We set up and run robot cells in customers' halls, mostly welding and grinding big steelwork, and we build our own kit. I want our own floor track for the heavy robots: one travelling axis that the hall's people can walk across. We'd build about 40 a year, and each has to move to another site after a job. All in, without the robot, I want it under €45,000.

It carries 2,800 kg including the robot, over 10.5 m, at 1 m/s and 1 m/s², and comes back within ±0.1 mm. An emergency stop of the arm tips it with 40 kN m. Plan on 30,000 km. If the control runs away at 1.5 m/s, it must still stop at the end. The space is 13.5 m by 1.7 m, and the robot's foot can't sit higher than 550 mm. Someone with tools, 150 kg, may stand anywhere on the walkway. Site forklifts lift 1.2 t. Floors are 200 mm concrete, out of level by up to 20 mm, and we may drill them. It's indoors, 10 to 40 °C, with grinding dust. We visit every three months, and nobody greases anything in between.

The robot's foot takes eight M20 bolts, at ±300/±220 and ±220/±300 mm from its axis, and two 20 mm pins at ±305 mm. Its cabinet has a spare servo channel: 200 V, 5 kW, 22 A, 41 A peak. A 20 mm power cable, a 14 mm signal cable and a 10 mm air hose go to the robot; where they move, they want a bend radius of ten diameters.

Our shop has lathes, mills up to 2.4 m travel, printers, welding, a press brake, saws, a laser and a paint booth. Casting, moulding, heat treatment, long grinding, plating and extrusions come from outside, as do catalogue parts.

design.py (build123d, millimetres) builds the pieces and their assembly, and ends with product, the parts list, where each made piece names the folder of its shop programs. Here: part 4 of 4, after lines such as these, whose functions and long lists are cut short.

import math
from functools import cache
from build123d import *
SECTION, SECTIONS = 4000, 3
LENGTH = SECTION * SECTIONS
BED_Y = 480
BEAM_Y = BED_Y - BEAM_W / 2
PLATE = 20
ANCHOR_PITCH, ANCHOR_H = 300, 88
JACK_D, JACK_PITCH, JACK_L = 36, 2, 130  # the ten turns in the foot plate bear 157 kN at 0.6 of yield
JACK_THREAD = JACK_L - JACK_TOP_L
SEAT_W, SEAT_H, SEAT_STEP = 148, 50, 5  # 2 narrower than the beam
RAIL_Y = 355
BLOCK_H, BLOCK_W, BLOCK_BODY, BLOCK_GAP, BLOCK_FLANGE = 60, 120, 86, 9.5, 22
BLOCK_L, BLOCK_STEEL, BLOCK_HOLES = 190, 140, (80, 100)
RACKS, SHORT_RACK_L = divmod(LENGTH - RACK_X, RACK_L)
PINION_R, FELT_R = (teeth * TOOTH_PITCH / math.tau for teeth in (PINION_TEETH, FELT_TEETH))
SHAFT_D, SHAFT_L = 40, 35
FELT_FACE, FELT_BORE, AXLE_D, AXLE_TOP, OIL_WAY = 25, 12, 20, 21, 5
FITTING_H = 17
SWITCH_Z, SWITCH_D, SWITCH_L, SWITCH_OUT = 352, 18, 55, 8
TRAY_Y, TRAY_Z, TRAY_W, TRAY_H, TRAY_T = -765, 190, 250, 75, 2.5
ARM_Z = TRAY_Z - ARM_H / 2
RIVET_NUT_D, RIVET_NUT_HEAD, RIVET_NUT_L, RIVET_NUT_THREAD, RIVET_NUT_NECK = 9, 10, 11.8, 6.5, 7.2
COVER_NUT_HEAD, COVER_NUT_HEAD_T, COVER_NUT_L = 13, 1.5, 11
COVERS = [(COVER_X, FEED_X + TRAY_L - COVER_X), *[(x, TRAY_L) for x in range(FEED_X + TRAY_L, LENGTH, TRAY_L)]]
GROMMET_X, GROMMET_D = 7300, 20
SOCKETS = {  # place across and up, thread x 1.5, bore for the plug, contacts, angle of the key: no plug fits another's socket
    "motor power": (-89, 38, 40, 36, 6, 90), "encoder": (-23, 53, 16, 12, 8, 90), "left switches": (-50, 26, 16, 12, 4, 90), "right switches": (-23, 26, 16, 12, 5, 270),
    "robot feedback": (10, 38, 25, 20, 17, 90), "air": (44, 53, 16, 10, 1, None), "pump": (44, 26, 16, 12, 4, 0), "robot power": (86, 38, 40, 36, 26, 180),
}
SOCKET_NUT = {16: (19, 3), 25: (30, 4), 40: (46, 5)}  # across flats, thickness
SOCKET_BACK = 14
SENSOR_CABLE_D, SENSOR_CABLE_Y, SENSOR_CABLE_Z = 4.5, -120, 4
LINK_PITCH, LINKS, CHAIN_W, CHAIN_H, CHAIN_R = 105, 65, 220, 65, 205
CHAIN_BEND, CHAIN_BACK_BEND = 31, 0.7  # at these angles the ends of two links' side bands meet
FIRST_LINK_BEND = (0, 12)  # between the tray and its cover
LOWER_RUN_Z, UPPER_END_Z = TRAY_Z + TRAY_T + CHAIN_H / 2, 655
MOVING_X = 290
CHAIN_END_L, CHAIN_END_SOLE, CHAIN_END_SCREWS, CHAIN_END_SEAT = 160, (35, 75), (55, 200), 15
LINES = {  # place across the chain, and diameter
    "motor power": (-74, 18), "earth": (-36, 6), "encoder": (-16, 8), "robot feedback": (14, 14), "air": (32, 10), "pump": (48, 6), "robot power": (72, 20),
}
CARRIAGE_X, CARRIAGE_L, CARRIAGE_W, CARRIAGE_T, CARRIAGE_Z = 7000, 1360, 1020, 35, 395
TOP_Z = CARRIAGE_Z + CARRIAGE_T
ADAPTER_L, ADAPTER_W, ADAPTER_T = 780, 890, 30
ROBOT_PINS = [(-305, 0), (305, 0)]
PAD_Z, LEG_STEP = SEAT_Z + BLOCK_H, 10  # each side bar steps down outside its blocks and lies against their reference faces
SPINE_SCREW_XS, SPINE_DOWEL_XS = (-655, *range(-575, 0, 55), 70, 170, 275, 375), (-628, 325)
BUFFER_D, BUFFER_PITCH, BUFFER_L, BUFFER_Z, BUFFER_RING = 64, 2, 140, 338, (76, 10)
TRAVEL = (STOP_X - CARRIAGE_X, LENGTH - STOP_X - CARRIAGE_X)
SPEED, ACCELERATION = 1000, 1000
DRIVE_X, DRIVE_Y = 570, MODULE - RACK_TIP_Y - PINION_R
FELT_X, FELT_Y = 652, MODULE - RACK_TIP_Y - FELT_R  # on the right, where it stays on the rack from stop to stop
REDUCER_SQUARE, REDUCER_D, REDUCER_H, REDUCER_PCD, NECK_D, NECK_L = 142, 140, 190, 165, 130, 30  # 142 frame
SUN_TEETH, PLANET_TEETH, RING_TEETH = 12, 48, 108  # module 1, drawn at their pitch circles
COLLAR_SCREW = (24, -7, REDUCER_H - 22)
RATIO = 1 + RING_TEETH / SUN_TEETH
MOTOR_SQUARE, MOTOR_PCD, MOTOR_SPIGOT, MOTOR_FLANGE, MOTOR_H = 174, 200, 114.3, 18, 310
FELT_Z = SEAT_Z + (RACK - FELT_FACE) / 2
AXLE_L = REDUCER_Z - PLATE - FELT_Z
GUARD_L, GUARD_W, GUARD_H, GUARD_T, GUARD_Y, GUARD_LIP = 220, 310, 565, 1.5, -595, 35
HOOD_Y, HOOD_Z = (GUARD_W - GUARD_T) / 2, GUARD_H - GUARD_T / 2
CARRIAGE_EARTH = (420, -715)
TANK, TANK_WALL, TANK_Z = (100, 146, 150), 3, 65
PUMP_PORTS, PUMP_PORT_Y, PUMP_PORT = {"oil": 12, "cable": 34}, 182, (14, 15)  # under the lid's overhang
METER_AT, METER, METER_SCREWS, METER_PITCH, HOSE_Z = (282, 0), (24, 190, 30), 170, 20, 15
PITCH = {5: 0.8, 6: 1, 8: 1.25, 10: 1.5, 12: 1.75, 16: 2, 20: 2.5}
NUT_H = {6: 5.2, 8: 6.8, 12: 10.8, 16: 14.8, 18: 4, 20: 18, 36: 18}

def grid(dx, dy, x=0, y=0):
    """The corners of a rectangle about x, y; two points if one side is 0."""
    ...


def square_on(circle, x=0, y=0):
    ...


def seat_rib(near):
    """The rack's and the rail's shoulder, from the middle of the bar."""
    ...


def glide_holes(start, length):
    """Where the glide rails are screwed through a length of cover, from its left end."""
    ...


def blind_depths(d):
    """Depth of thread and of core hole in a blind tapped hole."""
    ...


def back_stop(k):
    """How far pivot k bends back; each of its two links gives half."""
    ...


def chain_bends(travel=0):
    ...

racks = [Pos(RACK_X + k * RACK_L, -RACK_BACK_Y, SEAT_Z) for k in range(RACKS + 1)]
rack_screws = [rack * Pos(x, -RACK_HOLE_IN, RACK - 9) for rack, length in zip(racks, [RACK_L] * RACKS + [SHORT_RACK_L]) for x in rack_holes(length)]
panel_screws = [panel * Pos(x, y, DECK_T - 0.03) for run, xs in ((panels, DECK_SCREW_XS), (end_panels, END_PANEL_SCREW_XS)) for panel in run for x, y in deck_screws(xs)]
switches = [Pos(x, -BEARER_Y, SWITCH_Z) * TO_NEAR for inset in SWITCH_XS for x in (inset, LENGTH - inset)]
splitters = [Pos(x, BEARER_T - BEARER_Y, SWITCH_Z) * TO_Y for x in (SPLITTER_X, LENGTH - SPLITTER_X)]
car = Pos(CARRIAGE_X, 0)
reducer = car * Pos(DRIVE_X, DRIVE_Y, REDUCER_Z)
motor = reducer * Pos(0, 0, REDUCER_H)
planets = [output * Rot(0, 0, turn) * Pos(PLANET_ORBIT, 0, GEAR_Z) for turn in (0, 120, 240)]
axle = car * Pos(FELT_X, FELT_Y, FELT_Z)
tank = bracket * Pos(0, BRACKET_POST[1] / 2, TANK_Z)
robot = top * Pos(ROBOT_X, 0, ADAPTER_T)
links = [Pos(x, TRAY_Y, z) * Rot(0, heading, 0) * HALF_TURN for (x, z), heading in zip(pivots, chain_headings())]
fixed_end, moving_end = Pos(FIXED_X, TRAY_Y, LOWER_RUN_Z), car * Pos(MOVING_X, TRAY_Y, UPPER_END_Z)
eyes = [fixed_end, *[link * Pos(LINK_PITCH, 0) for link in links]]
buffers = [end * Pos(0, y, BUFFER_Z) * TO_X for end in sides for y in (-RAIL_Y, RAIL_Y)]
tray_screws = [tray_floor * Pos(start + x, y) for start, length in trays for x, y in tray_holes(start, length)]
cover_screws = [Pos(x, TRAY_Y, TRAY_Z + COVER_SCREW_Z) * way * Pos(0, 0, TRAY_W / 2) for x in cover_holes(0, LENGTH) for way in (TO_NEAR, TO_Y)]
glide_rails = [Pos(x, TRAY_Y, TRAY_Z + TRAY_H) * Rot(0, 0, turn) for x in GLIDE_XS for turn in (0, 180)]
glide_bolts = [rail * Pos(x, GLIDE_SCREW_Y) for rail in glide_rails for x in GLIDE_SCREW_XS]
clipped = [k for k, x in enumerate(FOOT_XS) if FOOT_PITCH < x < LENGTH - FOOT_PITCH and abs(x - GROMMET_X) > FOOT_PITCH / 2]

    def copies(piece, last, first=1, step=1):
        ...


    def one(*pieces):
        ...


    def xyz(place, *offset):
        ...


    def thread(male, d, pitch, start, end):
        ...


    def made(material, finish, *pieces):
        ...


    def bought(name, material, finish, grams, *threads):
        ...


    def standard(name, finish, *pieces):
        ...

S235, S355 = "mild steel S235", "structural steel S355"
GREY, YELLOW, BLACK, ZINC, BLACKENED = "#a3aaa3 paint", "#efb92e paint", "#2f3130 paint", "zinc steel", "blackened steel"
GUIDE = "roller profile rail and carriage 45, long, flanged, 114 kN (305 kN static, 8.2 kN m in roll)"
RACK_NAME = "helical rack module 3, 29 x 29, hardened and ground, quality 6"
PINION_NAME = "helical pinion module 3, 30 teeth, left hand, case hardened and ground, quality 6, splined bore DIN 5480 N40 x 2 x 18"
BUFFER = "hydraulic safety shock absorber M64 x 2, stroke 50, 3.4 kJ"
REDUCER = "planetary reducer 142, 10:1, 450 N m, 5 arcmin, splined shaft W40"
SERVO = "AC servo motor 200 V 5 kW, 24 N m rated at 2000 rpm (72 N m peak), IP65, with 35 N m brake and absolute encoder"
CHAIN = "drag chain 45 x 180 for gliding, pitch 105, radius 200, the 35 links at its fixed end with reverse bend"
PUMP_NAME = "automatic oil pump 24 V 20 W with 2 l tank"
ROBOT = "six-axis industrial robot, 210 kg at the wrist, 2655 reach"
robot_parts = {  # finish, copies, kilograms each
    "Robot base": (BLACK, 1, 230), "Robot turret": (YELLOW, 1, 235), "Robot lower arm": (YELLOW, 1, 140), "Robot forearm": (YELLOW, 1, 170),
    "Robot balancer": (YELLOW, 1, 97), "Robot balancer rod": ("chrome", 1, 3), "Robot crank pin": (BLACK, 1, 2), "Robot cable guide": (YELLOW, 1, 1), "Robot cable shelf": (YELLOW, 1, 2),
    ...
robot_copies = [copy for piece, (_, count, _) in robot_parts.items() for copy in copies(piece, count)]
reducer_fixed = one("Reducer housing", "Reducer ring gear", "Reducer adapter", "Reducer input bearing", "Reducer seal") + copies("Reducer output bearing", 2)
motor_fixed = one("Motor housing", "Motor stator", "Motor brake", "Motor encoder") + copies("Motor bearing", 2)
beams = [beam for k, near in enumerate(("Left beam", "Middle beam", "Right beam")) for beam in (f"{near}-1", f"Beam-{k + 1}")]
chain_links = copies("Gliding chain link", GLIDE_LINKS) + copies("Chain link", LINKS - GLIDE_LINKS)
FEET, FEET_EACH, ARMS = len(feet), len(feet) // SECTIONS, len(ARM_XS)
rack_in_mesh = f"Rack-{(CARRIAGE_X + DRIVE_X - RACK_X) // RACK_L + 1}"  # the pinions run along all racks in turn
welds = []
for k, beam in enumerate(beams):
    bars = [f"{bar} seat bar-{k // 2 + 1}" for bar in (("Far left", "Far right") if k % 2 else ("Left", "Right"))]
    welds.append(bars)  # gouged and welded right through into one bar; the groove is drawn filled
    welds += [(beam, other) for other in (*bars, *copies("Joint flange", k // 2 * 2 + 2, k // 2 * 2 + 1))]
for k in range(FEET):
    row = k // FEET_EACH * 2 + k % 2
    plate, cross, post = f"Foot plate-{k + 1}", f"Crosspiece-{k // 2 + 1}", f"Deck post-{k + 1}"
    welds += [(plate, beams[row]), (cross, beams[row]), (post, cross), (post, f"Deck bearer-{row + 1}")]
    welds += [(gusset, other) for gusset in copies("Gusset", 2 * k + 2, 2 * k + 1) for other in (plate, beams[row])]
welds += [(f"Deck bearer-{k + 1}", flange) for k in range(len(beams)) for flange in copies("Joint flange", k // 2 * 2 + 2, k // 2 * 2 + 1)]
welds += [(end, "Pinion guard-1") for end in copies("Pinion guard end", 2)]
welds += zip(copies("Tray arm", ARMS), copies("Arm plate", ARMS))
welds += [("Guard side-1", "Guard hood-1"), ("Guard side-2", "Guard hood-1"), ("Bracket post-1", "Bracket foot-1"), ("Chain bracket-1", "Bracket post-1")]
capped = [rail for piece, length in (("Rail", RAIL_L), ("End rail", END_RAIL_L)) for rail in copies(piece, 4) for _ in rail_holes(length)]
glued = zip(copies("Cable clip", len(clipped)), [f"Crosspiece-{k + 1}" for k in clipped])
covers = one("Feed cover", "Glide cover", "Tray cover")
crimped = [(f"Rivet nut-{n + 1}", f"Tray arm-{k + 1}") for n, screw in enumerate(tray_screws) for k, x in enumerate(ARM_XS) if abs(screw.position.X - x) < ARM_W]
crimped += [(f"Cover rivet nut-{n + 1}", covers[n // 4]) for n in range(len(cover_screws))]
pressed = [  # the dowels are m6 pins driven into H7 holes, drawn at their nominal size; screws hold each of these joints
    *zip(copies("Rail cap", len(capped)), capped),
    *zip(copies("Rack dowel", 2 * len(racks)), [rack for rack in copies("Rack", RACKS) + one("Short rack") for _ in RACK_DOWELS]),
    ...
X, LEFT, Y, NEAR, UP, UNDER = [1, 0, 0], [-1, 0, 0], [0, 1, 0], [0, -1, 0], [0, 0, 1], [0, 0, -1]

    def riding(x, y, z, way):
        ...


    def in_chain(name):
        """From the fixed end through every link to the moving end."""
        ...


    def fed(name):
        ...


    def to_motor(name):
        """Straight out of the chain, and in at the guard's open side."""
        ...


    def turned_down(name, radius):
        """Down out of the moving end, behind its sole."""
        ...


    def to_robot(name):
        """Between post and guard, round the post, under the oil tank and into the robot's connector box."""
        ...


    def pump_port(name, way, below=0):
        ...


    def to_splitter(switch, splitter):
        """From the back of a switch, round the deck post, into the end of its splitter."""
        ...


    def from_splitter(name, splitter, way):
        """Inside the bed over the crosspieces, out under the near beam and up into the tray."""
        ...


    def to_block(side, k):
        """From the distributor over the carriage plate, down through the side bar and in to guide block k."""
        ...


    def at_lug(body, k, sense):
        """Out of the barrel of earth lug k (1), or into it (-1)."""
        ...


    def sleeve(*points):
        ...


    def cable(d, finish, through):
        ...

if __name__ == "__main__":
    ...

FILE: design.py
    cables = [
        *[cable(LINES[name][1], finish, to_motor(name)) for name, finish in (("motor power", "orange rubber"), ("encoder", "green rubber"))],
        *[cable(LINES[name][1], finish, to_robot(name)) for name, finish in (("robot feedback", "black rubber"), ("air", "blue plastic"), ("robot power", "black rubber"))],
        cable(LINES["pump"][1], "grey rubber", [*fed("pump"), turned_down("pump", 30), *[riding(MOVING_X + CHAIN_END_SOLE[1] + 30, y, UPPER_END_Z - 65, Y) for y in (-680, -520)],
                                                ["carriage", xyz(tank, PUMP_PORTS["cable"] + 40, PUMP_PORT_Y, UPPER_END_Z - 65 - TOP_Z - TANK_Z), LEFT], pump_port("cable", UP)]),
        cable(LINES["earth"][1], "#9fb82a rubber", [at_lug("bed", 2, 1), *in_chain("earth"), turned_down("earth", 55), riding(CARRIAGE_EARTH[0], TRAY_Y + LINES["earth"][0], TOP_Z + 60, UNDER), at_lug("carriage", 0, -1)]),
        cable(LINES["earth"][1], "#9fb82a rubber", [at_lug("bed", 3, 1), ["bed", [GROMMET_X + 40, TRAY_Y + 8, TRAY_Z + 32], LEFT], *[["bed", [GROMMET_X, TRAY_Y + 3.5, TRAY_Z + z], UNDER] for z in (6, -10)],
                                                    ["bed", [GROMMET_X, (TRAY_Y - BED_Y) / 2, ARM_Z - 70], Y], at_lug("bed", 1, -1)]),
        *[cable(SENSOR_CABLE_D, "grey rubber", to_splitter(switch, splitters[k % 2])) for k, switch in enumerate(switches)],
        cable(SENSOR_CABLE_D, "grey rubber", from_splitter("left switches", splitters[0], 1)),
        cable(SENSOR_CABLE_D, "grey rubber", from_splitter("right switches", splitters[1], -1)),
        *[cable(4, "white plastic", to_block(side, k)) for side in (-1, 1) for k in range(3)],
        cable(4, "white plastic", [riding(METER_AT[0] + METER[0], 0, TOP_Z + HOSE_Z, X),
                                   *[riding(x, y, TOP_Z + HOSE_Z, NEAR) for x, y in ((FELT_X - 20, -220), (FELT_X - 20, -400), (FELT_X, GUARD_Y + HOOD_Y + 4), (FELT_X, FELT_Y + HOSE_Z))],
                                   *[riding(FELT_X, FELT_Y, z, UNDER) for z in (TOP_Z, FELT_Z + AXLE_L + AXLE_TOP + FITTING_H)]]),
        cable(6, "white plastic", [pump_port("oil", UNDER), pump_port("oil", UNDER, 110), *[riding(METER_AT[0], y, TOP_Z + HOSE_Z, Y) for y in (-380, -METER[1] / 2)]]),
        cable(48, "grey rubber", sleeve((178, 50, 188), (40, 30, 188), (-60, 8, 188), (-122, -42, 188), (-135, -120, 192), (-65, -230, 197))),
        cable(48, "grey rubber", sleeve((222, 50, 170), (340, 75, 170), (476, 85, 170))),
        cable(48, "grey rubber", sleeve((730, 85, 170), (903, 90, 170))),
        cable(48, "grey rubber", sleeve((947, 90, 188), (1020, 130, 190), (990, 240, 180), (925, 360, 110), (900, 385, -60))),
        cable(48, "black rubber", [["carriage", xyz(robot, *point)] for point in ((-252, -255, 445), (-230, -320, 452), (-145, -348, 457), (-65, -315, 485), (5, -200, 490))]),
    ]

    # ------------------------------------------------------------ order of assembly
    def put(names, way=UP, travel=60):
        return {"put": names, "from": way, "travel": travel}

    def group(name, first, *steps):
        return {"group": name, "steps": [{"put": first}, *steps]}

    def weldment(k):
        share = lambda piece, count: copies(piece, (k + 1) * count, k * count + 1)
        return group(f"section {k + 1}", share("Foot plate", FEET_EACH), put(beams[2 * k:2 * k + 2]), put(share("Crosspiece", FEET_EACH // 2), UP, 250),
                     put(share("Joint flange", 2)[:1], LEFT), put(share("Joint flange", 2)[1:], X), put(share("Gusset", 2 * FEET_EACH), UP, 250),
                     put(share("Left seat bar", 1) + share("Far left seat bar", 1)), put(share("Right seat bar", 1) + share("Far right seat bar", 1)),
                     put(share("Deck post", FEET_EACH), UP, 150), put(share("Deck bearer", 2)),
                     put(share("Jack screw", FEET_EACH), UP, 200), put(share("Jack lock nut", FEET_EACH), UP, 200),
                     put(share("Floor plate", FEET_EACH), UNDER), put(share("Hold-down screw", FEET_EACH), UP, 200))

    def buffered(k, inside, outside):
        return [put([f"Buffer-{k}", f"Buffer plunger-{k}"], outside, 130), put([f"Buffer ring-{k}"], inside, 100), put([f"Buffer ring-{k + len(buffers)}"], outside, 130)]

    def covered(k, cover):
        nuts = copies("Cover rivet nut", 4 * k + 4, 4 * k + 1)
        start, length = COVERS[k]
        own = lambda piece, places: [f"{piece}-{n + 1}" for n, place in enumerate(places) if start < place.position.X < start + length]
        glides = [put(own("Glide rail", glide_rails)), put(own("Glide screw", glide_bolts)), put(own("Glide nut", glide_bolts), UNDER)] * bool(glide_holes(start, length))
        return [group(f"cover {k + 1}", [cover], put(nuts[::2], NEAR), put(nuts[1::2], Y), *glides), put([f"@cover {k + 1}"], UP, 100)]

    order = [
        # each section comes with its floor plates screwed on under its jacks; once the bed is level and in line, the anchors' holes are drilled through those plates
        *[weldment(k) for k in range(SECTIONS)], {"put": ["@section 1"]}, *[put([f"@section {k + 1}"], UP, 400) for k in range(1, SECTIONS)],
        put(copies("Joint dowel", 4), X), put(copies("Joint bolt", 8), LEFT, 80), put(copies("Joint nut", 8), X),
        put(copies("Anchor", 2 * FEET), UP, 150), put(copies("Anchor washer", 2 * FEET), UP, 80), put(copies("Anchor nut", 2 * FEET), UP, 80),
        put(copies("Rail", 4, 1, 2)), put(copies("Rail", 4, 2, 2)), put(copies("End rail", 4)), put(copies("Rail screw", len(capped))), put(copies("Rail cap", len(capped))),
        # each rack is set to the next with a gauge, and its dowel holes are reamed on into the seat bar only then
        put(copies("Rack", RACKS, 1, 2) + one("Short rack")), put(copies("Rack", RACKS, 2, 2)), put(copies("Rack screw", len(rack_screws))), put(copies("Rack dowel", 2 * len(racks))),
        put(one("First rack cover") + copies("Rack cover", 5) + copies("Edge strip", 6)), put(copies("Strip screw", 36)),
        *[put(copies("Guide block", 6, k, 3), X, LENGTH - CARRIAGE_X + CARRIAGE_L / 2) for k in (1, 2, 3)],
        group("near side bar", one("Near side bar"), put(one("Switch flag"), Y), put(copies("Flag screw", 2), Y)), put(["@near side bar"]), put(one("Far side bar")), put(copies("Block screw", 24)),
        put(copies("Striker", 4), UP, 100), put(copies("Striker screw", 4), LEFT), put(copies("Striker screw", 8, 5), X),
        group("left stop", ["End plate-1"], *buffered(1, X, LEFT), *buffered(2, X, LEFT)), put(["@left stop"], LEFT, 120), put(copies("Joint bolt", 12, 9), LEFT, 80), put(copies("Joint nut", 12, 9), X),
        group("right stop", ["End plate-2"], *buffered(3, LEFT, X), *buffered(4, LEFT, X)), put(["@right stop"], X, 120), put(copies("Joint bolt", 16, 13), X, 80), put(copies("Joint nut", 16, 13), LEFT),
        put(copies("Stop screw", 2), LEFT), put(copies("Stop screw", 4, 3), X),
        put(copies("Limit switch", 4), Y), put(copies("Sensor nut", 4), NEAR, 20), put(copies("Sensor nut", 8, 5), Y),
        put(copies("Sensor splitter", 2), Y), put(copies("Splitter screw", 2), Y), put(copies("Cable clip", len(clipped))),
        put(copies("Deck panel", 11) + copies("Deck end panel", 2)), put(copies("Deck screw", len(panel_screws))),
        # the side bars lie against their blocks; the plate is screwed on as they stand, and only then reamed and dowelled
        put(one("Carriage plate")), put(copies("Carriage screw", 2 * len(SPINE_SCREW_XS)), UP, 80),
        put(one("Robot adapter")), put(copies("Adapter screw", 12)), put(copies("Carriage dowel", 6), UP, 80), put(one("Robot pin", "Diamond pin")), put(one("Drive keeper")), put(copies("Keeper screw", 2)),
        group("pinion guard", one("Pinion guard"), put(["Pinion guard end-1"], LEFT), put(["Pinion guard end-2"], X)),
        group("drive", one("Reducer seat"), put(one("Felt axle"), UNDER), put(one("Oil fitting")), put(copies("Seat hanger", 2)), put(one("Drive plate")),
              put(copies("Hanger washer", 4), UNDER), put(copies("Hanger screw", 4), UNDER, 100),
              put(reducer_fixed + one("Reducer carrier", "Reducer sun") + copies("Reducer planet", 3), UP, 200), put(copies("Reducer screw", 4), UNDER),
              put(one("Pinion spacer"), UNDER, 100), put(one("Pinion"), UNDER, 100), put(one("Pinion retainer"), UNDER), put(one("Pinion screw, thread lock"), UNDER),
              put(one("Felt pinion"), UNDER), put(one("Axle washer"), UNDER), put(one("Axle screw, thread lock"), UNDER),
              put(motor_fixed + one("Motor rotor"), UP, 100), put(copies("Motor screw", 4)), put(one("Collar screw"), NEAR, 120),
              put(["@pinion guard"], UNDER, 160), put(copies("Guard screw, thread lock", 6, 5), NEAR, 30)),
        put(["@drive"], NEAR, 300), put(copies("Drive washer", 6)), put(copies("Drive screw", 6)),
        group("mesh adjuster", one("Mesh stud"), put(["Mesh nut-2"], NEAR), put(["Mesh nut-3"], Y), put(["Mesh lug-1"], NEAR), put(["Mesh lug-2"], Y), put(["Mesh nut-1"], NEAR), put(["Mesh nut-4"], Y)),
        put(["@mesh adjuster"]), put(copies("Lug screw", 4)),
        put(one("Oil distributor") + copies("Hose clip", 2)), put(copies("Distributor screw", 2) + copies("Clip screw", 2)),
        group("guard", one("Guard hood"), put(["Guard side-1"], LEFT), put(["Guard side-2"], X), put(one("Hose grommet"), Y)), put(["@guard"], UP, 600), put(copies("Guard screw, thread lock", 4), UP, 30),
        *[step for k in range(1, ARMS + 1) for step in (group(f"arm {k}", [f"Arm plate-{k}"], put([f"Tray arm-{k}"], NEAR)), put([f"@arm {k}"], NEAR))],
        put(copies("Arm screw", 2 * ARMS), NEAR, 30), put(copies("Rivet nut", len(tray_screws)), UP, 30),
        put(["Earth lug-1"]), put(["Earth screw, thread lock-1"]), put(["Earth lug-2"], NEAR), put(["Earth screw, thread lock-2"], NEAR),
        put(one("First tray", "Feed tray", "Duct tray", "Last tray") + copies("Tray", 2), NEAR, 300), put(copies("Tray screw", len(tray_screws)), UP, 30),
        group("connectors", one("Connector plate"), put(one("PE terminal screw"), LEFT), *[put([f"PE terminal {copy}"], X) for copy in ("nut-1", "washer-1", "washer-2", "nut-2")],
              put(one("Motor socket", "Power socket", "Feedback socket", "Signal socket", "Left limit socket", "Right limit socket", "Pump socket", "Air union"), X),
              put(copies("Large socket nut", 2) + one("Feedback socket nut") + copies("Small socket nut", 5), LEFT)), put(["@connectors"], UP, 90),
        put(copies("Connector plate screw", 2), UP, 30), put(copies("Small nut", 4, 3), UNDER, 30), put(one("Grommet")),
        put(["Earth lug-3"], UP, 80), put(["Earth lug-4"], UP, 80), put(one("Earth stud"), UP, 90), put(one("Earth nut"), UNDER, 30),
        group("chain bracket", one("Bracket foot"), put(one("Bracket post")), put(one("Chain bracket"))), put(["@chain bracket"]), put(copies("Bracket screw, thread lock", 3)),
        put(one("Oil tank", "Oil pump"), Y), put(copies("Tank screw, thread lock", 2), Y, 30),
        put(one("Chain fixed end", "Chain moving end") + copies("Cable clamp", 2), UP, 90), put(copies("Chain screw", 2), UP, 90), put(copies("Small nut", 2), UNDER, 30),
        put(copies("Moving end screw, thread lock", 2), UP, 140),

        # the chain comes ready linked, is filled with its cables, laid into the tray and then screwed down at both ends
        {"put": chain_links[::2], "from": UP, "travel": 90}, {"put": chain_links[1::2], "in_place": "threaded"},
        {"put": copies("Chain pin", 2 * len(eyes)), "in_place": "threaded"},
        # the cabinet's leads are laid into the open tray and plugged in before the covers go on
        *[step for k, cover in enumerate(covers) for step in covered(k, cover)], put(copies("Cover screw", len(cover_screws), 1, 2), NEAR, 20), put(copies("Cover screw", len(cover_screws), 2, 2), Y, 20),
        put(robot_copies), *[put([copy], UP, 150) for pair in zip(copies("Robot washer", 8), copies("Robot bolt", 8)) for copy in pair],
    ]

    drawn_bends = chain_bends()
    STEP, RUN = LINK_PITCH / 5, 52 * LINK_PITCH

    def run_to(travel, seconds):
        rolled = {f"chain {k + 1}": round(bend - drawn, 5) for k, (bend, drawn) in enumerate(zip(chain_bends(travel), drawn_bends))}
        return {"move": {"travel": travel, **rolled}, "seconds": seconds, "steady": True}

    def beat(done):
        to_rest = min(done - STEP / 2, RUN - done + STEP / 2)
        return round(STEP / min(SPEED, math.sqrt(2 * ACCELERATION * to_rest)), 4)

    product = {
        "name": "Walk-on floor linear track for an industrial robot, 12 m",
        "yearly": 40,
        "pieces": {
            **made(S235, GREY, "Left beam", "Middle beam", "Right beam", "Beam", "Joint flange", "Crosspiece", "Left seat bar", "Right seat bar", "Far left seat bar", "Far right seat bar",
                   "Deck post", "Deck bearer", "Gusset", "Arm plate", "Tray arm", "First tray", "Tray", "Feed tray", "Duct tray", "Last tray", "Tray cover", "Glide cover", "Feed cover",
                   "Chain bracket", "Bracket post", "Bracket foot"),
            **made(S355, GREY, "Floor plate", "End plate", "Carriage plate", "Robot adapter", "Drive plate"),
            **made(S355, BLACK, "Near side bar", "Far side bar"),
            **made(S355, BLACKENED, "Striker", "Mesh lug", "Seat hanger", "Drive keeper"),
            **made(S355, YELLOW, "Deck panel", "Deck end panel"),
            **made(S235, YELLOW, "First rack cover", "Rack cover", "Edge strip"),
            **made("steel DC01", YELLOW, "Guard side", "Guard hood"),
            **made("steel DC01", BLACK, "Pinion guard", "Pinion guard end"),
            **made(S235, ZINC, "Connector plate", "Switch flag"),
            **made("steel C45", BLACKENED, "Pinion spacer", "Pinion retainer"),
            **made("acetal (POM)", "#a3aaa3 plastic", "Glide rail"),
            "Foot plate": {"folder": "foot_plate", "material": S235, "finish": GREY, "threads": [thread(False, JACK_D, JACK_PITCH, (0, 0, 0), (0, 0, PLATE))]},
            "Jack screw": {"folder": "jack_screw", "material": "steel C45", "finish": BLACKENED, "threads": [thread(True, JACK_D, JACK_PITCH, (0, 0, 0), (0, 0, JACK_THREAD))]},
            "Reducer seat": {"folder": "reducer_seat", "material": S355, "finish": BLACKENED,
                             "threads": [thread(False, 12, PITCH[12], *[(FELT_X - DRIVE_X, FELT_Y - DRIVE_Y, z) for z in (0, PLATE)])]},
            "Felt axle": {"folder": "felt_axle", "material": "steel C45", "finish": BLACKENED, "threads": [thread(True, 12, PITCH[12], (0, 0, AXLE_L + 4), (0, 0, AXLE_L + AXLE_TOP))]},
            "Rail": bought(GUIDE, "bearing steel", "ground steel", 41600),
            "End rail": bought(GUIDE, "bearing steel", "ground steel", 19800),
            "Guide block": bought(GUIDE, "bearing steel", "ground steel", 4100, *[thread(False, 12, PITCH[12], (x, y, BLOCK_H), (x, y, BLOCK_H - BLOCK_FLANGE)) for x, y in grid(*BLOCK_HOLES)]),
            "Rail cap": bought("hole cap C12, 20 x 4", "acetal (POM)", "dark green plastic", 2),
            "Rack": bought(RACK_NAME + ", 1000 long", "steel C45", BLACKENED, 5600),
            "Short rack": bought(RACK_NAME + ", 750 long", "steel C45", BLACKENED, 4200),
            "Pinion": bought(PINION_NAME, "case-hardening steel 16MnCr5", "ground steel", 1370),
            "Buffer": bought(BUFFER, "steel", BLACKENED, 2500, thread(True, BUFFER_D, BUFFER_PITCH, (0, 0, BUFFER_RING[1]), (0, 0, BUFFER_RING[1] - BUFFER_L))),
            "Buffer plunger": bought(BUFFER, "steel", "ground steel", 750),
            "Buffer ring": bought("slotted lock nut M64 x 2", "steel", BLACKENED, 100, thread(False, BUFFER_D, BUFFER_PITCH, (0, 0, 0), (0, 0, BUFFER_RING[1]))),
            "Limit switch": bought("inductive proximity sensor M18 x 1, 8 mm, 24 V 0.2 A, normally closed", "brass", "nickel", 70, thread(True, SWITCH_D, 1, (0, 0, 0), (0, 0, 10 - SWITCH_L))),
            "Sensor nut": bought("panel nut M18 x 1", "brass", "nickel", 8, thread(False, SWITCH_D, 1, (0, 0, 0), (0, 0, NUT_H[SWITCH_D]))),
            "Sensor splitter": bought("two-way M12 splitter block, 24 V 4 A", "PA6", "black plastic", 30),
            "Jack lock nut": bought("thin hexagon nut M36 x 2, ISO 8675", "steel", ZINC, 225, thread(False, JACK_D, JACK_PITCH, (0, 0, 0), (0, 0, NUT_H[JACK_D]))),
            "Anchor": bought("chemical anchor stud M16", "steel", ZINC, 135, thread(True, 16, PITCH[16], (0, 0, 0), (0, 0, ANCHOR_H - 10))),
            "Reducer housing": bought(REDUCER, "steel", "aluminium", 5000, *[thread(False, 10, PITCH[10], (x, y, 0), (x, y, 18)) for x, y in square_on(REDUCER_PCD)]),
            "Reducer ring gear": bought(REDUCER, "steel", BLACKENED, 2400),
            "Reducer adapter": bought(REDUCER, "aluminium", "aluminium", 4000, *[thread(False, 12, PITCH[12], (x, y, REDUCER_H), (x, y, REDUCER_H - 45)) for x, y in square_on(MOTOR_PCD)]),
            "Reducer output bearing": bought(REDUCER, "bearing steel", "ground steel", 540),
            "Reducer input bearing": bought(REDUCER, "bearing steel", "ground steel", 260),
            "Reducer seal": bought(REDUCER, "rubber NBR", "#b0452a rubber", 25),
            "Reducer carrier": bought(REDUCER, "steel", "ground steel", 2400, thread(False, 12, PITCH[12], *[(0, 0, z - NECK_L - SHAFT_L) for z in (0, blind_depths(12)[0])])),
            "Reducer planet": bought(REDUCER, "steel", "ground steel", 370),
            "Reducer sun": bought(REDUCER, "steel", "ground steel", 900, thread(False, 8, PITCH[8], *[(COLLAR_SCREW[0], y, COLLAR_SCREW[2]) for y in (1, 16)])),
            "Motor housing": bought(SERVO, "aluminium", BLACK, 8500),
            "Motor stator": bought(SERVO, "steel", "copper", 14500),
            "Motor rotor": bought(SERVO, "steel", "ground steel", 11700),
            "Motor bearing": bought(SERVO, "bearing steel", "ground steel", 450),
            "Motor brake": bought(SERVO, "steel", ZINC, 3800),
            "Motor encoder": bought(SERVO, "PBT-GF30", "#c0281e plastic", 500),
            "Felt pinion": bought("felt oiling pinion, module 3, 18 teeth, left hand", "felt", "#d9d2bd felt", 30),
            "Oil fitting": bought("push-in fitting M6 for 4 mm tube, straight", "brass", "nickel", 8, thread(True, 6, PITCH[6], (0, 0, 0), (0, 0, -5))),
            "Oil tank": bought(PUMP_NAME, "PA6", "#27465f plastic", 2300),
            "Oil pump": bought(PUMP_NAME, "aluminium", BLACK, 1400),
            "Oil distributor": bought("oil distributor with 7 metering units", "brass", "brass", 700),
            "Hose clip": bought("tube clip for three 4 mm tubes", "steel", ZINC, 25),
            "Chain fixed end": bought(CHAIN, "PA6-GF30", "#2b2c2e plastic", 600),
            "Chain moving end": bought(CHAIN, "PA6-GF30", "#2b2c2e plastic", 850),
            "Cable clamp": bought(CHAIN, "TPE", "black rubber", 150),
            "Chain link": bought(CHAIN, "PA6-GF30", "#2b2c2e plastic", 365),
            "Gliding chain link": bought(CHAIN, "PA6-GF30", "#2b2c2e plastic", 350),
            "Chain pin": bought(CHAIN, "acetal (POM)", "#e4d6b4 plastic", 5),
            **{piece: bought(name, "brass", "nickel", grams, thread(True, SOCKETS[line][2], 1.5, (0, 0, 0), (0, 0, -SOCKET_BACK))) for piece, line, name, grams in (
                ("Motor socket", "motor power", "circular connector M40, 3 + PE + 2 pins, panel, 630 V 70 A", 220),
                ("Power socket", "robot power", "circular connector size 40, 25 + PE pins, key turned, panel, 500 V 40 A", 220),
                ("Feedback socket", "robot feedback", "circular connector M23, 17 pins, panel, 125 V 7 A", 80),
                ("Signal socket", "encoder", "circular connector M12 A-coded, 8 pins, panel, 30 V 2 A", 25),
                ("Left limit socket", "left switches", "circular connector M12 A-coded, 4 pins, panel, 250 V 4 A", 25),
                ("Right limit socket", "right switches", "circular connector M12 B-coded, 5 pins, panel, 60 V 4 A", 25),
                ("Pump socket", "pump", "circular connector M12 T-coded, 4 pins, panel, 63 V 12 A", 25),
                ("Air union", "air", "push-in bulkhead union for 10 mm tube", 35))},
            **{piece: bought(f"panel lock nut M{d} x 1.5", "brass", "nickel", grams, thread(False, d, 1.5, (0, 0, 0), (0, 0, -SOCKET_NUT[d][1])))
               for piece, d, grams in (("Large socket nut", 40, 25), ("Feedback socket nut", 25, 10), ("Small socket nut", 16, 3))},
            "Grommet": bought("rubber grommet, hole 20, bore 15", "rubber NBR", "black rubber", 4),
            "Hose grommet": bought("rubber grommet for an 8 mm hole, 8 x 5, 1.5 mm panel", "rubber", "black rubber", 0.5),
            "Earth lug": bought("crimp ring terminal M8, 10 mm2", "copper", "tin", 5),
            "Cable clip": bought("self-adhesive cable clip 20 x 20", "PA6", "black plastic", 1),
            "Rivet nut": bought("countersunk rivet nut M6 for a hole of 9 and a wall of 3", "steel", ZINC, 3.4, thread(False, 6, PITCH[6], (0, 0, RIVET_NUT_THREAD - RIVET_NUT_L), (0, 0, -RIVET_NUT_L))),
            "Cover rivet nut": bought("flat-head rivet nut M6 for a hole of 9 and a wall of 2.5", "steel", ZINC, 4.3, thread(False, 6, PITCH[6], (0, 0, RIVET_NUT_THREAD - COVER_NUT_L), (0, 0, -COVER_NUT_L))),
            "Diamond pin": bought("diamond locating pin 20 m6 x 50, hardened", "steel", "ground steel", 105),
            "Axle washer": bought("large washer ISO7093 M6", "steel", ZINC, 3),
            **standard("ISO4762 M20x65", BLACKENED, "Joint bolt", "Robot bolt"),
            **standard("ISO4762 M16x130", ZINC, "Hold-down screw"),
            **standard("ISO4762 M16x65", BLACKENED, "Carriage screw"),
            **standard("ISO4762 M16x45", BLACKENED, "Adapter screw", "Stop screw"),  # class 12.9
            **standard("ISO4762 M12x40", BLACKENED, "Rail screw", "Motor screw"),
            **standard("ISO4762 M12x35", BLACKENED, "Drive screw"),
            **standard("ISO4762 M12x30", BLACKENED, "Block screw"),
            **standard("ISO4762 M10x90", BLACKENED, "Hanger screw"),
            **standard("ISO4762 M10x35", BLACKENED, "Striker screw"),
            **standard("ISO4762 M10x25", BLACKENED, "Reducer screw"),
            **standard("ISO4762 M8x45", BLACKENED, "Lug screw"),
            **standard("ISO4762 M8x30", BLACKENED, "Rack screw"),
            **standard("ISO4762 M8x30", ZINC, "PE terminal screw"),
            **standard("ISO4762 M8x25", BLACKENED, "Keeper screw"),
            **standard("ISO4762 M8x20", BLACKENED, "Arm screw", "Bracket screw, thread lock", "Collar screw"),
            **standard("ISO4762 M8x20", ZINC, "Earth stud"),
            **standard("ISO4762 M8x12", ZINC, "Earth screw, thread lock"),
            **standard("ISO4762 M6x40", ZINC, "Distributor screw"),
            **standard("ISO4762 M6x30", ZINC, "Chain screw"),
            **standard("ISO4762 M6x25", ZINC, "Moving end screw, thread lock"),
            **standard("ISO4762 M6x20", ZINC, "Splitter screw"),
            **standard("ISO4762 M6x16", ZINC, "Connector plate screw", "Clip screw", "Tank screw, thread lock"),
            **standard("ISO7380 M6x16", ZINC, "Tray screw", "Cover screw"),
            **standard("ISO7380 M6x12", ZINC, "Strip screw", "Guard screw, thread lock", "Axle screw, thread lock"),
            **standard("ISO10642 M12x30", BLACKENED, "Pinion screw, thread lock"),
            **standard("ISO10642 M6x20", ZINC, "Glide screw"),
            **standard("ISO10642 M6x16", ZINC, "Flag screw", "Deck screw"),
            **standard("ISO4032 M20", ZINC, "Joint nut"),
            **standard("ISO4032 M16", ZINC, "Anchor nut"),
            **standard("ISO4032 M12", ZINC, "Mesh nut"),
            **standard("ISO4032 M8", ZINC, "Earth nut", "PE terminal nut"),
            **standard("ISO7040 M6", ZINC, "Small nut", "Glide nut"),
            **standard("ISO7089 M20", ZINC, "Robot washer"),
            **standard("ISO7089 M16", ZINC, "Anchor washer"),
            **standard("ISO7089 M12", ZINC, "Drive washer"),
            **standard("ISO7089 M10", ZINC, "Hanger washer"),
            **standard("ISO7089 M8", ZINC, "PE terminal washer"),
            **standard("ISO2338 20x50", "ground steel", "Robot pin"),
            **standard("ISO2338 16x40", "ground steel", "Joint dowel"),
            **standard("ISO2338 12x50", "ground steel", "Carriage dowel"),
            **standard("ISO2338 8x40", "ground steel", "Rack dowel"),
            **standard("ROD M12x130", ZINC, "Mesh stud"),
            **{piece: {**bought(ROBOT, "cast iron", finish, 1000 * kg), "prop": True} for piece, (finish, _, kg) in robot_parts.items()},
        },
        "bodies": {
            "bed": beams,
            "carriage": [
                *one("Carriage plate", "Near side bar", "Far side bar", "Switch flag", "Robot adapter", "Drive plate", "Mesh stud", "Felt axle", "Axle washer", "Axle screw, thread lock",
                     "Reducer seat", "Drive keeper", "Robot pin", "Diamond pin", "Oil fitting", "Oil tank", "Oil pump", "Oil distributor", "Guard hood", "Hose grommet", "Pinion guard", "Chain bracket", "Chain moving end",
                     "Bracket post", "Bracket foot", "Earth lug", "Earth screw, thread lock"),
                *[copy for piece, count in {
                    "Guide block": 6, "Block screw": 24, "Striker": 4, "Striker screw": 8, "Flag screw": 2, "Carriage screw": 2 * len(SPINE_SCREW_XS), "Carriage dowel": 6, "Adapter screw": 12,
                    "Seat hanger": 2, "Hanger washer": 4, "Hanger screw": 4, "Keeper screw": 2,
                    "Robot washer": 8, "Robot bolt": 8, "Drive washer": 6, "Drive screw": 6, "Mesh lug": 2, "Lug screw": 4, "Mesh nut": 4, "Reducer screw": 4, "Motor screw": 4, "Tank screw, thread lock": 2,
                    "Distributor screw": 2, "Hose clip": 2, "Clip screw": 2, "Guard side": 2, "Pinion guard end": 2, "Guard screw, thread lock": 6, "Bracket screw, thread lock": 3}.items() for copy in copies(piece, count)],
                "Cable clamp-2", *copies("Moving end screw, thread lock", 2), *reducer_fixed, *motor_fixed, *robot_copies],
            "pinion": one("Pinion", "Reducer carrier", "Pinion spacer", "Pinion retainer", "Pinion screw, thread lock"),
            "rotor": one("Motor rotor", "Reducer sun", "Collar screw"),
            "felt pinion": one("Felt pinion"),
            **{f"planet {k}": [f"Reducer planet-{k}"] for k in (1, 2, 3)},
            **{f"link {k}": [chain_links[k - 1], *copies("Chain pin", 2 * k + 2, 2 * k + 1)] for k in range(1, LINKS + 1)},
        },
        "joins": [*[[a, b, "weld"] for a, b in welds], *[[a, b, "press"] for a, b in pressed], *[[a, b, "glue"] for a, b in glued],
                  *[[a, b, "crimp"] for a, b in crimped], ["Reducer sun-1", "Motor rotor-1", "clamp"]],
        "joints": [
            {"name": "travel", "type": "slide", "on": "bed", "moves": "carriage", "at": xyz(car, 0, 0, PAD_Z), "axis": X, "range": list(TRAVEL)},  # from buffer to buffer
            {"name": "pinion", "type": "hinge", "on": "carriage", "moves": "pinion", "at": xyz(reducer), "axis": UP},
            {"name": "rotor", "type": "hinge", "on": "carriage", "moves": "rotor", "at": xyz(motor), "axis": UP},
            {"name": "felt pinion", "type": "hinge", "on": "carriage", "moves": "felt pinion", "at": xyz(axle), "axis": UP},
            *[{"name": f"planet {k + 1}", "type": "hinge", "on": "pinion", "moves": f"planet {k + 1}", "at": xyz(planet), "axis": UP} for k, planet in enumerate(planets)],
            # the ranges end at the links' stop faces; the first link has only the room between the tray and its cover
            *[{"name": f"chain {k + 1}", "type": "hinge", "on": f"link {k}" if k else "bed", "moves": f"link {k + 1}", "at": xyz(link), "axis": Y,
               **({"range": [-back_stop(k) - bend, CHAIN_BEND - bend], "limp": True} if k else {"range": list(FIRST_LINK_BEND)})} for k, (link, bend) in enumerate(zip(links, drawn_bends))],
        ],
        "loops": [{"between": [f"link {LINKS}", "carriage"], "at": xyz(moving_end), "axis": Y}],
        # full load and rotor, 4100 kg, bring 2.1 kJ at 1 m/s, 2.5 kJ with the drive still pushing and 5.1 kJ in a runaway at 1.5 m/s; the two buffers of an end take 6.8 kJ unaided
        "stops": [{"joint": "travel", "at": TRAVEL[0], "between": ["Striker-1", "Buffer plunger-1"]}, {"joint": "travel", "at": TRAVEL[1], "between": ["Striker-3", "Buffer plunger-3"]}],
        "couples": [
            {"follows": "pinion", "drive": "travel", "ratio": math.degrees(1 / PINION_R), "between": ["Pinion-1", rack_in_mesh]},
            {"follows": "felt pinion", "drive": "travel", "ratio": math.degrees(1 / FELT_R), "between": ["Felt pinion-1", rack_in_mesh]},
            {"follows": "rotor", "drive": "pinion", "ratio": RATIO, "between": ["Reducer sun-1", "Reducer carrier-1"], "unit": True},
            *[{"follows": f"planet {k}", "drive": "pinion", "ratio": -RING_TEETH / PLANET_TEETH, "between": [f"Reducer planet-{k}", "Reducer carrier-1"], "unit": True} for k in (1, 2, 3)],
        ],
        # 24 N m x 10 x 0.95 on the pinion's 47.75 radius, up to 1 m/s; the amplifier limits the peak to 45 N m. The full load takes 340 N to keep moving and 4450 N to speed up
        "drives": [{"joint": "travel", "by": ["Motor stator-1", "Motor rotor-1"], "rated": 4700, "peak": 8900, "speed": SPEED, "brake": True}],
        "tools": [{"on": "Robot adapter-1", "at": xyz(robot), "payload_kg": 2800}],  # the rating includes the robot
        "carries": [{"on": ["Robot adapter-1"], "newtons": 27500}, {"on": ["Deck panel-3"], "newtons": 1500}],
        # All supplies come, fused, from the robot's cabinet, whose two-channel stop circuit slows the carriage, takes the torque off and drops the brake; they end at the connector plate.
        #   200 V three-phase, 22 A (41 A peak), seventh-axis amplifier -> M40 socket, 70 A -> motor power, 4 x 6 mm2 screened -> servo stator
        #   90 V DC, 0.5 A, brake output -> the same socket's two small pins -> the same cable's pair, 2 x 1.5 mm2 -> servo brake
        #   5 V, 0.3 A, feedback input -> M12 socket, 8 pins -> encoder cable -> absolute encoder
        #   24 V, 1 A, timed output -> M12 socket, T-coded -> pump cable, 3 x 0.75 mm2 -> oil pump
        #   24 V, 0.4 A an end, overtravel and end-zone inputs -> M12 sockets, left A-coded with 4 pins, right B-coded -> 4 x 0.34 mm2 -> splitters -> two switches each;
        #     a carriage that is not slowing after the zone switch is stopped, which takes the brake 380 of the 505 that are left
        #   robot power -> 26-pin socket; robot feedback -> M23 socket, 17 pins; 6 bar air -> union; all on to the robot's base; a given robot has its maker's own plugs
        #   protective earth: the cabinet's own 10 mm2 lead, bolted between the washers of the PE terminal -> connector plate -> earth stud -> 10 mm2 leads -> earth screws
        #     on bare spots of bed and drive plate; motor and robot have earth cores too, on leading pins; no shell carries earth
        "cables": cables,
        "order": order,
        "show": [run_to(-k * STEP, beat(k * STEP)) for k in range(1, round(RUN / STEP) + 1)],
        "tolerances": {
            "Reducer seat": {"general": "ISO 2768-mK", "features": [{"at": [0, 0, PLATE / 2], "size": "H7", "ra": 1.6}]},
            # on the welded section: rail seat, then the rack's seat and both shoulders from it
            **{piece: {"general": "ISO 2768-mK", "datums": [[x, BEAM_Y - RAIL_Y, 0], [x, seat_rib(near=True)[1], SEAT_STEP / 2]],
                       "features": [{"at": [x, 1 - SEAT_W / 2, 0], "place": 0.03, "ra": 0.8}, {"at": [x, seat_rib(near=True)[0], SEAT_STEP / 2], "place": 0.03, "ra": 1.6}]}
               for piece, x in (("Left seat bar", -SECTION / 5), ("Right seat bar", SECTION / 5))},
            **{piece: {"general": "ISO 2768-mK", "features": [{"at": [x, BEAM_Y - RAIL_Y, 0], "place": 0.03, "ra": 0.8}]}
               for piece, x in (("Far left seat bar", SECTION / 5), ("Far right seat bar", -SECTION / 5))},
            "Robot adapter": {"general": "ISO 2768-mK", "features": [{"at": [x, y, ADAPTER_T / 2], "size": "H7", "position": 0.1} for x, y in ROBOT_PINS]},
            "together": [["Carriage plate", piece] for piece in ("Robot adapter", "Near side bar", "Far side bar")],
        },
        "stands": False,
        "mounted": copies("Anchor", 2 * FEET) + copies("Floor plate", FEET),  # the concrete holds the anchors and bears the plates
        "spec": {"size": [LENGTH + 2 * (BUFFER_L - BUFFER_RING[1]), None, None], "grams": 4358000, "volts": 200, "watts": 5000,
                 "work": [{"drive": "travel", "by": "motor", "out": "travel", "travel": LENGTH - 1500, "newtons": 4450, "rated": 4700}]},
    }
